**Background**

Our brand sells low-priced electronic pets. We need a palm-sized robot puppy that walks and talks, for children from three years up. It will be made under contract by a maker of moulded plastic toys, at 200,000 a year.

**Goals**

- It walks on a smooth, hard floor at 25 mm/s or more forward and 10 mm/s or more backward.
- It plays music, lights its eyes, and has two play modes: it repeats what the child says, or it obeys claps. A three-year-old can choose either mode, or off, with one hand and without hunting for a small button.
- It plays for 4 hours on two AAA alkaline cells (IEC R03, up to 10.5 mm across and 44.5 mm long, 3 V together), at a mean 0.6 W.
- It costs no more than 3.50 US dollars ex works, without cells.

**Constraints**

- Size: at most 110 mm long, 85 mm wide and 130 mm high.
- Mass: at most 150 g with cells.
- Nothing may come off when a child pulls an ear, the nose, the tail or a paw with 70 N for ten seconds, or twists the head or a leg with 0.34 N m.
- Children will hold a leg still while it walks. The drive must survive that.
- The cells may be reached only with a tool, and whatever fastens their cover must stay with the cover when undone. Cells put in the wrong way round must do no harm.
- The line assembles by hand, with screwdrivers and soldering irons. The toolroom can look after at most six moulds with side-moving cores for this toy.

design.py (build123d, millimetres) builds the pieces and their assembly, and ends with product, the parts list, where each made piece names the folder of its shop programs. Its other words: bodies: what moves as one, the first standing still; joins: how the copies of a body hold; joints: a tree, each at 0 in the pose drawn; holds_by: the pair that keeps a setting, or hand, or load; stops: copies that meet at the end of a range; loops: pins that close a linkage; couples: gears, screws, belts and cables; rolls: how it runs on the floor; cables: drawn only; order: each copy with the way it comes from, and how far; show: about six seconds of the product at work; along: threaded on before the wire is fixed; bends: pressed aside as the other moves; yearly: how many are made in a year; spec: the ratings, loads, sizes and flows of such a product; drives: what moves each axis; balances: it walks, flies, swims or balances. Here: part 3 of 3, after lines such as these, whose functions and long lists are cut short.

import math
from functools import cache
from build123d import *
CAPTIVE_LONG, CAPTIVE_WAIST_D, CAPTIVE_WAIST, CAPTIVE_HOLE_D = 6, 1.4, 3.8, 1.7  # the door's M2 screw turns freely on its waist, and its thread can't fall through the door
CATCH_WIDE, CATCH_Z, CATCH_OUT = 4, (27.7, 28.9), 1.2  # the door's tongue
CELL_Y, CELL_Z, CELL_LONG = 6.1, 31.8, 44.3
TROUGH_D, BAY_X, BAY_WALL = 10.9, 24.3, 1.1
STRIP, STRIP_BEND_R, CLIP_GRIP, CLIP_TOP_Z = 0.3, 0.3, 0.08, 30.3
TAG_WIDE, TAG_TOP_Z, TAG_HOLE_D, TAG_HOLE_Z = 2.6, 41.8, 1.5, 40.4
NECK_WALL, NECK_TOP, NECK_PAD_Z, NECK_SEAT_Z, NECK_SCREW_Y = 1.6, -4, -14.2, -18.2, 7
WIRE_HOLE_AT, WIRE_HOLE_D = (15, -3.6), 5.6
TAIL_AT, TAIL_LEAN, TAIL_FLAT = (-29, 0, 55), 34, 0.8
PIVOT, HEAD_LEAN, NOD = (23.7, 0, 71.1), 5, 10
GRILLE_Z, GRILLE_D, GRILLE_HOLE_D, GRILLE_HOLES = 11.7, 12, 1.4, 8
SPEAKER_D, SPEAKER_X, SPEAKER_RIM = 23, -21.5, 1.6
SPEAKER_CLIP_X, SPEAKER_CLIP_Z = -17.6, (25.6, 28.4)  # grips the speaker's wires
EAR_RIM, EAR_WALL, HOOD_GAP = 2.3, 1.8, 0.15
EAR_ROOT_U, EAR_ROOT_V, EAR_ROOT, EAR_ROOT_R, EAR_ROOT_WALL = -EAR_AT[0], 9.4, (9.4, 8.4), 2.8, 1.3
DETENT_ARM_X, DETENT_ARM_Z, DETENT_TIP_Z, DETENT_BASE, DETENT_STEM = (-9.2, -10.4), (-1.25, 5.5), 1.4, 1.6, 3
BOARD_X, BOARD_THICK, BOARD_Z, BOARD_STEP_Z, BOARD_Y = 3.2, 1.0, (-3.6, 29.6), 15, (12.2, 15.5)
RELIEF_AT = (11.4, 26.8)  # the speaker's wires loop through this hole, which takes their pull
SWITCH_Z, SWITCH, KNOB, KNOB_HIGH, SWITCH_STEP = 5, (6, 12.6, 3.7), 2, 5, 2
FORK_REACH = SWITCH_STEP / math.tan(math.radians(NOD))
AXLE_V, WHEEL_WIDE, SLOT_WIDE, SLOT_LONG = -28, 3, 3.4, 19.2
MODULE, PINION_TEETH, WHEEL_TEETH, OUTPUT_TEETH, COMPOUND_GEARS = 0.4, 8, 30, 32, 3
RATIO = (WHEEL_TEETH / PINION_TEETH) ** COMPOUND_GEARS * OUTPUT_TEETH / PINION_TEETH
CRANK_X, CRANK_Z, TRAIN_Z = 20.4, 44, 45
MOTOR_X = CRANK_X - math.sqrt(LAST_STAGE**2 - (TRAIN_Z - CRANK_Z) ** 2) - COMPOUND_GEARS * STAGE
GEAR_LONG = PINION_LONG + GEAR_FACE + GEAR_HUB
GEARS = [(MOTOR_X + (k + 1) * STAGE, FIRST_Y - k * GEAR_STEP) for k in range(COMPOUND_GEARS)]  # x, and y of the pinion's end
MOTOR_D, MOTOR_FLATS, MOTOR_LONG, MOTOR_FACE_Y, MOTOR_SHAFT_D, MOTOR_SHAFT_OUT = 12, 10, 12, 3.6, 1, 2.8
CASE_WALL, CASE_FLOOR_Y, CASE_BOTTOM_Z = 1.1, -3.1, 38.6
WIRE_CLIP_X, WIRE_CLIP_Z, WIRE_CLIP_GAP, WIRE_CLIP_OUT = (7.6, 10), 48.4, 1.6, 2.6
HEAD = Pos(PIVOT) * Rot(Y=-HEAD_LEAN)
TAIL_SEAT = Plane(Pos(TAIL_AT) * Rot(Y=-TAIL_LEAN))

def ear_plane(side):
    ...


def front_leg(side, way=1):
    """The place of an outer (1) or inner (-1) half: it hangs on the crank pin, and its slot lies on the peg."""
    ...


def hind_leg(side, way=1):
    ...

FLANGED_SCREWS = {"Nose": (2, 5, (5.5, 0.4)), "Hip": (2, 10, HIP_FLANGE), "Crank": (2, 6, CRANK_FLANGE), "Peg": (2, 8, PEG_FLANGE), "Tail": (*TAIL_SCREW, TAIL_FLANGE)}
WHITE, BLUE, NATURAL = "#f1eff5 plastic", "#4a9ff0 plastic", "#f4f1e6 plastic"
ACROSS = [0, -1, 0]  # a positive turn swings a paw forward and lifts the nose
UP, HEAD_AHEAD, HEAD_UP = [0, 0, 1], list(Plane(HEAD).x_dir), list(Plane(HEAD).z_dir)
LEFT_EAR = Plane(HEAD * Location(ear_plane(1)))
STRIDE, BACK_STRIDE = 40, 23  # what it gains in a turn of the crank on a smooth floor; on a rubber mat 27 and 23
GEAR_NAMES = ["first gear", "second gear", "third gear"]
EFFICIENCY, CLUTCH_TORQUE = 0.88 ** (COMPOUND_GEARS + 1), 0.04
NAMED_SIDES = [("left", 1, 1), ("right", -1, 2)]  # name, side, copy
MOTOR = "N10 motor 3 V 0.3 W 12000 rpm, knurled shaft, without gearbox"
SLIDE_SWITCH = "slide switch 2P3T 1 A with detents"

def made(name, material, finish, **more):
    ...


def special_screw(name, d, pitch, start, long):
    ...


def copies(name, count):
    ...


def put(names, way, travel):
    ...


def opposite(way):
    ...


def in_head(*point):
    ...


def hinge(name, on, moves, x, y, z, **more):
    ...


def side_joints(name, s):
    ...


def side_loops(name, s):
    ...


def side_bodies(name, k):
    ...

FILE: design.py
def linkage_steps(name, s, k):
    """With the torso open: hind leg, rod, and the bare crank, which is pressed until its bore's floor meets the shaft."""
    out, inward = [0, s, 0], [0, -s, 0]
    hind = [{"put": [f"Inner hind leg half-{k}"]}, put(f"Hip lever-{k}", inward, 12), put(f"Hip screw-{k}", out, 14), put(f"Roller-{k}", out, 10), put(f"Outer leg half-{k + 2}", out, 12), put([f"Paw screw-{k + 2}", f"Thigh screw-{k}"], inward, 16)]
    return [
        {"group": f"{name} hind", "steps": hind},
        {"put": [f"@{name} hind"], "path": [[0, 0, 4.9], [0, 25 * s, 0]]},
        {"put": [f"Connecting rod-{k}"], "path": [[0, 2.8 * s, 0], [0, 0, 20]]},
        put(f"Crank-{k}", out, 15),
    ]


def front_leg_steps(s, k):
    out = [0, s, 0]
    return [put(f"Inner front leg half-{k}", out, 20), put([f"Crank screw-{k}", f"Peg screw-{k}"], out, 15), put(f"Tread-{k}", out, 15), put(f"Outer leg half-{k}", out, 15), put(f"Paw screw-{k}", opposite(out), 16)]


WIRE_D, WIRE_PAD_Z = 0.8, 23.8
WIRE_PADS = {"M-": -7.5, "M+": -4.5, "B+": -1.5, "B-": 1.5, "SP+": 4.5, "SP-": 7.5}


def through_clip(lane):
    """The four wires lie two by two in the gear case's clip."""
    y, z = CASE_FLOOR_Y - CASE_WALL - WIRE_D * (0.6 + lane % 2), WIRE_CLIP_Z + WIRE_D * (lane // 2 - 0.5)
    return [["torso", [x, y, z], [1, 0, 0]] for x in WIRE_CLIP_X]


def up_the_neck(lane, pad):
    """From under the deck, through the neck and behind the detent spring to a pad of the board."""
    x, y = WIRE_HOLE_AT[0] + 0.2 - lane // 2, CASE_FLOOR_Y - CASE_WALL - WIRE_D * (0.6 + lane % 2)
    back = DETENT_ARM_X[1] - WIRE_D - lane // 2
    return [
        ["torso", [x, y, 54], UP],
        ["torso", [x, y + 1, 58], [-0.2, 0.4, 1]],
        ["torso", in_head(back, y + 4, NECK_TOP), HEAD_UP],
        ["torso", in_head(back, y + 4, DETENT_ARM_Z[1]), HEAD_UP],
        ["torso", in_head(back + 3, WIRE_PADS[pad], 15), HEAD_UP],
        ["torso", in_head(BOARD_X, WIRE_PADS[pad], WIRE_PAD_Z), HEAD_AHEAD],
    ]


def supply_wire(s, pad, lane, colour):
    y = -5.2 - (s < 0) * 1.0
    start = [["torso", [STRIP - BAY_X, s * CELL_Y, TAG_HOLE_Z], [0.5, 0, 1]], ["torso", [-22.8, s * CELL_Y - (s > 0), 45], [0, -0.5 * (s > 0), 1]], ["torso", [-21.5, 0 if s > 0 else y, 49.5], [0.5, -0.8 * (s > 0), 0.5]]]
    over_motor = [["torso", [MOTOR_X + x, y, TRAIN_Z + MOTOR_D / 2 + 0.8], [1, 0, 0]] for x in (-3, 3)]
    return {"d": WIRE_D, "finish": f"{colour} plastic", "through": start + over_motor + through_clip(lane) + up_the_neck(lane, pad)}


def motor_wire(s, pad, lane, colour):
    y, z = MOTOR_FACE_Y - MOTOR_LONG - 0.9, TRAIN_Z + s * 3.8
    way = [["torso", [MOTOR_X + 0.7, y, z], [1, 0, 0]], ["torso", [MOTOR_X + 7, y + 0.4, z], [1, 0.3, 0]]]
    return {"d": WIRE_D, "finish": f"{colour} plastic", "through": way + through_clip(lane) + up_the_neck(lane, pad)}


def speaker_wire(s, pad):
    """About 90 long behind the board, so that the rear shell can lie beside the dog to be wired; the slack lies in a loop under the crown."""
    along = lambda *way: list(Plane(HEAD).from_local_coords(way) - Vector(PIVOT))
    top, y, z, apart = BOARD_X + BOARD_THICK, RELIEF_AT[0], RELIEF_AT[1] + 0.5 * s, s * WIRE_D / 2
    loop = [((-4, 7.5, 29), (-1, -1, 0.6)), ((-6, -2, 35), (0, -1, 0)), ((-8, -9, 28), (-0.3, -0.1, -1)), ((-12.5, -3, 23), (-0.3, 1, 0)), ((-12, 7, 27), (0.2, 0.4, 1)), ((-13, 3, 34), (-0.5, -1, 0))]
    way = [
        ["torso", in_head(top, WIRE_PADS[pad], WIRE_PAD_Z), HEAD_AHEAD],
        ["torso", in_head(top + 3.2 + 0.6 * s, (WIRE_PADS[pad] + y) / 2, (WIRE_PAD_Z + z) / 2), along(0, 2, 1)],
        *[["torso", in_head(x, y, z), along(-1, 0, 0)] for x in (top, BOARD_X - 1)],
        *[["head", in_head(a + 1.2 * apart, b, c + 1.2 * apart), along(*heading)] for (a, b, c), heading in loop],
        *[["head", in_head(SPEAKER_CLIP_X - 1, apart, level), along(0, 0, -1)] for level in SPEAKER_CLIP_Z[::-1]],
        ["head", in_head(SPEAKER_X + 2.4, 2 * s, GRILLE_Z + 8), along(-0.3, 0, -1)],
    ]
    return {"d": WIRE_D, "finish": "yellow plastic", "through": way}


product = {
    "name": "Mini robot puppy",
    "yearly": 200000,
    "pieces": {
        **made("Lower torso", "ABS", WHITE, set=True), **made("Upper torso", "ABS", WHITE), **made("Battery door", "ABS", WHITE),
        **made("Face shell", "ABS", WHITE), **made("Rear head shell", "ABS", WHITE), **made("Neck", "ABS", WHITE), **made("Neck bracket", "ABS", WHITE),
        **made("Detent spring", "acetal (POM)", NATURAL, flexible=True),
        **made("Nose", "ABS", "#141414 plastic"), **made("Eye lens", "ABS", "#101014 translucent plastic"),
        **made("Left ear", "ABS", BLUE), **made("Right ear", "ABS", BLUE), **made("Collar", "ABS", BLUE), **made("Tail", "TPE", BLUE),
        **made("Outer leg half", "ABS", BLUE), **made("Inner front leg half", "ABS", BLUE), **made("Inner hind leg half", "ABS", BLUE),
        **made("Tread", "ABS", BLUE), **made("Roller", "acetal (POM)", NATURAL),
        **made("Left gear case", "ABS", WHITE), **made("Right gear case", "ABS", WHITE),
        **made("Pinion", "acetal (POM)", NATURAL), **made("Compound gear", "PA6", NATURAL), **made("Output gear", "PA6", NATURAL), **made("Clutch", "acetal (POM)", NATURAL),
        **made("Crank", "acetal (POM)", "#2a2226 plastic"), **made("Connecting rod", "steel DC01", "zinc steel"), **made("Hip lever", "acetal (POM)", NATURAL),
        **made("Crank shaft", "cold-heading steel C10C", "nickel"), **made("Clutch spring", "spring steel", "steel"),
        **made("Plus contact", "brass C260", "nickel", flexible=True), **made("Minus contact", "brass C260", "nickel", flexible=True), **made("Bridge contact", "brass C260", "nickel", flexible=True),
        **made("Cell spring", "spring steel", "nickel"), **made("Board", "FR4", "#1b2f7a paint"),
        "Motor can": {"bought": MOTOR, "material": "steel", "finish": "zinc steel", "grams": 3.5},
        "Motor shaft": {"bought": MOTOR, "material": "steel", "finish": "steel", "grams": 0.1},
        "Switch body": {"bought": SLIDE_SWITCH, "material": "steel", "finish": "nickel", "grams": 0.6},
        "Switch slider": {"bought": SLIDE_SWITCH, "material": "PA6", "finish": "black plastic", "grams": 0.1},
        "Speaker": {"bought": "speaker 23 mm 8 ohm 0.5 W", "material": "steel", "finish": "dark grey paint", "grams": 4},
        "Microphone": {"bought": "electret microphone 6 x 2.7", "material": "aluminium", "finish": "aluminium", "grams": 0.2},
        "Eye LED": {"bought": "LED 3"},
        "Cell": {"bought": "CELL AAA", "grams": 11.5},
        "Gear pin": {"bought": "ISO2338 1x8"},
        **{f"{name} screw": {"bought": "TAPPING 2x10"} for name in ("Case", "Bracket")},
        **{f"{name} screw": {"bought": "TAPPING 2x8"} for name in ("Torso", "Head", "Neck", "Ear")},
        **{f"{name} screw": {"bought": "TAPPING 2x6"} for name in ("Board", "Paw", "Thigh")},
        **{f"{name} screw": special_screw(f"washer-head tapping screw {d}x{long}, flange {flange[0]}", d, -0.45 * d, 0, long) for name, (d, long, flange) in FLANGED_SCREWS.items()},
        "Door screw": special_screw(f"captive pan-head screw M2x{CAPTIVE_LONG} with waisted shank", 2, 0.4, CAPTIVE_WAIST, CAPTIVE_LONG),
        "Door nut": {"bought": "ISO4032 M2"},
    },
    "bodies": {
        "torso": ["Lower torso-1"],
        "head": ["Face shell-1", "Rear head shell-1", "Nose-1", "Nose screw-1", "Left ear-1", "Right ear-1", "Speaker-1", *copies("Eye lens", 2), *copies("Head screw", 4), *copies("Ear screw", 2)],
        "switch": ["Switch slider-1"],
        "rotor": ["Motor shaft-1", "Pinion-1"],
        **{name: [copy] for name, copy in zip(GEAR_NAMES, copies("Compound gear", COMPOUND_GEARS))},
        "crank": ["Crank shaft-1", "Output gear-1", "Clutch-1", "Clutch spring-1", *copies("Crank", 2), *copies("Crank screw", 2)],
        **{body: names for name, _, k in NAMED_SIDES for body, names in side_bodies(name, k).items()},
    },
    "joins": [
        ["Pinion-1", "Motor shaft-1", "press"],  # the shafts are knurled under pinion and clutch, and drawn smooth
        *[[name, "Crank shaft-1", "press"] for name in ("Clutch-1", *copies("Crank", 2))],
        ["Lower torso-1", "Door nut-1", "stake"],
        *[[f"Outer leg half-{k}", f"Inner front leg half-{k}", "glue"] for *_, k in NAMED_SIDES],  # solvent on the thigh's pins, where the flank leaves no way for a driver
        *[[f"Outer leg half-{k + 2}", f"Inner hind leg half-{k}", "glue"] for *_, k in NAMED_SIDES],  # solvent on the thigh's pins; the screws hold the halves while it sets
        *[[f"{name} contact-1", "Lower torso-1", "clamp"] for name in ("Plus", "Minus", "Bridge")],  # the door's ribs back the clips up
        ["Cell spring-1", "Bridge contact-1", "crimp"],  # the hole's rim is closed on the last coil, and drawn plain
        ["Cell spring-2", "Minus contact-1", "crimp"],
        ["Speaker-1", "Rear head shell-1", "glue"],
        *[[name, "Face shell-1", "glue"] for name in copies("Eye lens", 2)],
        *[[name, "Board-1", "solder"] for name in ("Switch body-1", "Microphone-1", *copies("Eye LED", 2))],
    ],
    "joints": [
        hinge("crank", "torso", "crank", CRANK_X, 0, CRANK_Z),
        *[hinge(name, "torso", name, x, y + GEAR_LONG / 2, TRAIN_Z) for name, (x, y) in zip(GEAR_NAMES, GEARS)],
        hinge("motor", "torso", "rotor", MOTOR_X, 0, TRAIN_Z),
        *[joint for name, s, _ in NAMED_SIDES for joint in side_joints(name, s)],
        hinge("head", "torso", "head", *PIVOT, range=[-NOD, NOD], holds_by=["Detent spring-1", "Rear head shell-1"]),
        {"name": "switch", "type": "slide", "on": "torso", "moves": "switch", "at": in_head(BOARD_X + BOARD_THICK + 2, 0, SWITCH_Z), "axis": HEAD_UP, "holds_by": ["Switch slider-1", "Switch body-1"]},
    ],
    "stops": [{"joint": "head", "at": NOD, "between": ["Face shell-1", "Neck bracket-1"]}, {"joint": "head", "at": -NOD, "between": ["Rear head shell-1", "Neck bracket-1"]}],
    "bends": [["Detent spring-1", "Rear head shell-1"]],
    "loops": [
        *[loop for name, s, _ in NAMED_SIDES for loop in side_loops(name, s)],
        {"between": ["head", "switch"], "type": "slot", "at": in_head(FORK_REACH, 0, SWITCH_Z), "axis": ACROSS, "along": HEAD_AHEAD},
    ],
    "couples": [
        {"follows": "third gear", "drive": "crank", "ratio": -OUTPUT_TEETH / PINION_TEETH, "between": ["Compound gear-3", "Output gear-1"]},
        {"follows": "second gear", "drive": "third gear", "ratio": -WHEEL_TEETH / PINION_TEETH, "between": ["Compound gear-2", "Compound gear-3"]},
        {"follows": "first gear", "drive": "second gear", "ratio": -WHEEL_TEETH / PINION_TEETH, "between": ["Compound gear-1", "Compound gear-2"]},
        {"follows": "motor", "drive": "first gear", "ratio": -WHEEL_TEETH / PINION_TEETH, "between": ["Pinion-1", "Compound gear-1"]},
    ],
    # The motor gives 0.14 mN m at 9,100 rpm and 0.58 stalled. Walking takes 6 mN m at the crank and 15 at its peaks, so the crank holds about 52 rpm.
    # The paws would skid above 80 rpm. To back up, the controller pulses the motor down to 38 rpm.
    "drives": [{"joint": "crank", "by": ["Motor can-1", "Motor shaft-1"], "rated": 0.00014 * RATIO * EFFICIENCY, "peak": CLUTCH_TORQUE, "speed": 6 * 9100 / RATIO}],
    "balances": True,
    "rolls": {"along": [1, 0, 0], "wheels": [[f"{name} roller", f"Roller-{k}"] for name, _, k in NAMED_SIDES]},
    # Supply: 3 V from two AAA cells, 0.2 A in play and 0.7 A at most, over the red and black wires to the board.
    # There it passes a resettable fuse, a MOSFET that blocks reversed cells, and the head's switch, which is the only stop.
    # Motor, 0.06 A walking and 0.3 A stalled: the H-bridge on the board, over the blue and white wires.
    # Speaker, 0.38 A at its peaks: a MOSFET on the board, over the yellow wires.
    # Microphone and eye LEDs stand on the board. There is no encoder, and no brake but the shorted motor.
    "cables": [
        supply_wire(1, "B+", 2, "red"), supply_wire(-1, "B-", 3, "black"),
        motor_wire(1, "M+", 1, "blue"), motor_wire(-1, "M-", 0, "white"),
        speaker_wire(1, "SP+"), speaker_wire(-1, "SP-"),
    ],
    "order": [
        {"put": ["Lower torso-1"]},
        put("Door nut-1", UP, 12),
        put("Plus contact-1", opposite(UP), 16),
        {"group": "minus", "steps": [{"put": ["Minus contact-1"]}, put("Cell spring-2", [1, 0, 0], 5)]},
        put("@minus", opposite(UP), 16),
        {"group": "bridge", "steps": [{"put": ["Bridge contact-1"]}, put("Cell spring-1", [-1, 0, 0], 5)]},
        put("@bridge", opposite(UP), 12),
        {"group": "motor", "steps": [{"put": ["Motor can-1", "Motor shaft-1"]}, put("Pinion-1", [0, 1, 0], 5)]},
        {"group": "output", "steps": [{"put": ["Crank shaft-1"]}, *[put(name, [0, 1, 0], 25) for name in ("Clutch spring-1", "Output gear-1", "Clutch-1")]]},
        {"group": "gearbox", "steps": [
            {"put": ["Right gear case-1"]},
            *[put(names, [0, 1, 0], 25) for names in (copies("Gear pin", COMPOUND_GEARS), "@motor", "@output", *copies("Compound gear", COMPOUND_GEARS)[::-1], "Left gear case-1")],
            put(copies("Case screw", 2), [0, -1, 0], 20),
        ]},
        put("@gearbox", UP, 20),
        *[step for name, s, k in NAMED_SIDES for step in linkage_steps(name, s, k)],
        {"group": "back", "steps": [{"put": ["Upper torso-1"]}, put("Tail-1", UP, 12), put("Tail screw-1", -TAIL_SEAT.z_dir, 30), put("Collar-1", HEAD_UP, 12), put("Neck-1", HEAD_UP, 15), put(copies("Neck screw", 2), opposite(HEAD_UP), 25)]},
        put("@back", UP, 25),
        put(copies("Torso screw", 4), opposite(UP), 45),
        *[step for _, s, k in NAMED_SIDES for step in front_leg_steps(s, k)],
        put("Neck bracket-1", HEAD_UP, 10),
        put("Detent spring-1", HEAD_UP, 20),
        put(copies("Bracket screw", 2), HEAD_UP, 25),
        {"group": "board", "steps": [{"put": ["Board-1"]}, put(["Switch body-1", "Switch slider-1"], HEAD_AHEAD, 10), put(["Microphone-1", *copies("Eye LED", 2)], HEAD_AHEAD, 12)]},
        put("@board", HEAD_AHEAD, 20),
        put(copies("Board screw", 2), HEAD_AHEAD, 15),
        {"group": "face", "steps": [
            {"put": ["Face shell-1"]},
            put(copies("Eye lens", 2), opposite(HEAD_AHEAD), 30),
            put("Nose-1", HEAD_AHEAD, 10),
            put("Nose screw-1", opposite(HEAD_AHEAD), 40),
        ]},
        put("@face", HEAD_AHEAD, 35),
        {"group": "nape", "steps": [{"put": ["Rear head shell-1"]}, put("Speaker-1", HEAD_AHEAD, 25), *[put(f"{name.title()} ear-1", Plane(HEAD * Location(ear_plane(s))).z_dir, 15) for name, s, _ in NAMED_SIDES], put(copies("Ear screw", 2), HEAD_AHEAD, 15)]},
        {"put": ["@nape"], "path": [[-22 * v for v in HEAD_AHEAD], [0, 0, 55]]},
        put(copies("Head screw", 4), opposite(HEAD_AHEAD), 35),
        put(copies("Cell", 2), opposite(UP), 40),
        {"put": ["Battery door-1"], "path": [[-CATCH_OUT, 0, 0], [0, 0, -2.4], [-70, 0, 0]]},
        put("Door screw-1", opposite(UP), 35),  # this once, it cuts its way through the door
    ],
    "show": [
        {"move": {"head": NOD}, "seconds": 0.6},
        {"light": True, "seconds": 0.3},
        {"move": {"crank": 3 * 360, "roll": 3 * STRIDE}, "seconds": 3.5, "steady": True},
        {"move": {"crank": 2 * 360, "roll": 3 * STRIDE - BACK_STRIDE}, "seconds": 1.6, "steady": True},
        {"move": {"head": -NOD}, "seconds": 0.8},
        {"move": {"head": 0}, "seconds": 0.4},
        {"light": False, "seconds": 0.1},
    ],
    "spec": {
        "size": [None, 75, 115], "grams": 132, "volts": 3, "watts": 0.5, "run_hours": 4,
        "loads": [  # a child's pull and twist, as toys are tested
            {"on": "Left ear-1", "newtons": 70, "way": list(LEFT_EAR.z_dir), "at": list(LEFT_EAR.from_local_coords((EAR_ROOT_U, -EAR_ROOT_V, EAR_WALL)))},
            {"on": "Nose-1", "newtons": 70, "way": HEAD_AHEAD},
            {"on": "Tail-1", "newtons": 70, "way": UP, "at": list(TAIL_AT)},
            {"joint": "head", "newton_metres": 0.34},
            *[{"on": f"Outer leg half-{k}", "newtons": 70, "way": way, "at": list((leg(1) * Pos(0, AXLE_V)).position)} for leg, k in ((front_leg, 1), (hind_leg, 3)) for way in (opposite(Plane(leg(1)).y_dir), [0, 1, 0])],
            *[{"joint": joint, "newton_metres": 0.34} for joint in ("left shoulder", "left hip")],
        ],
    },
}
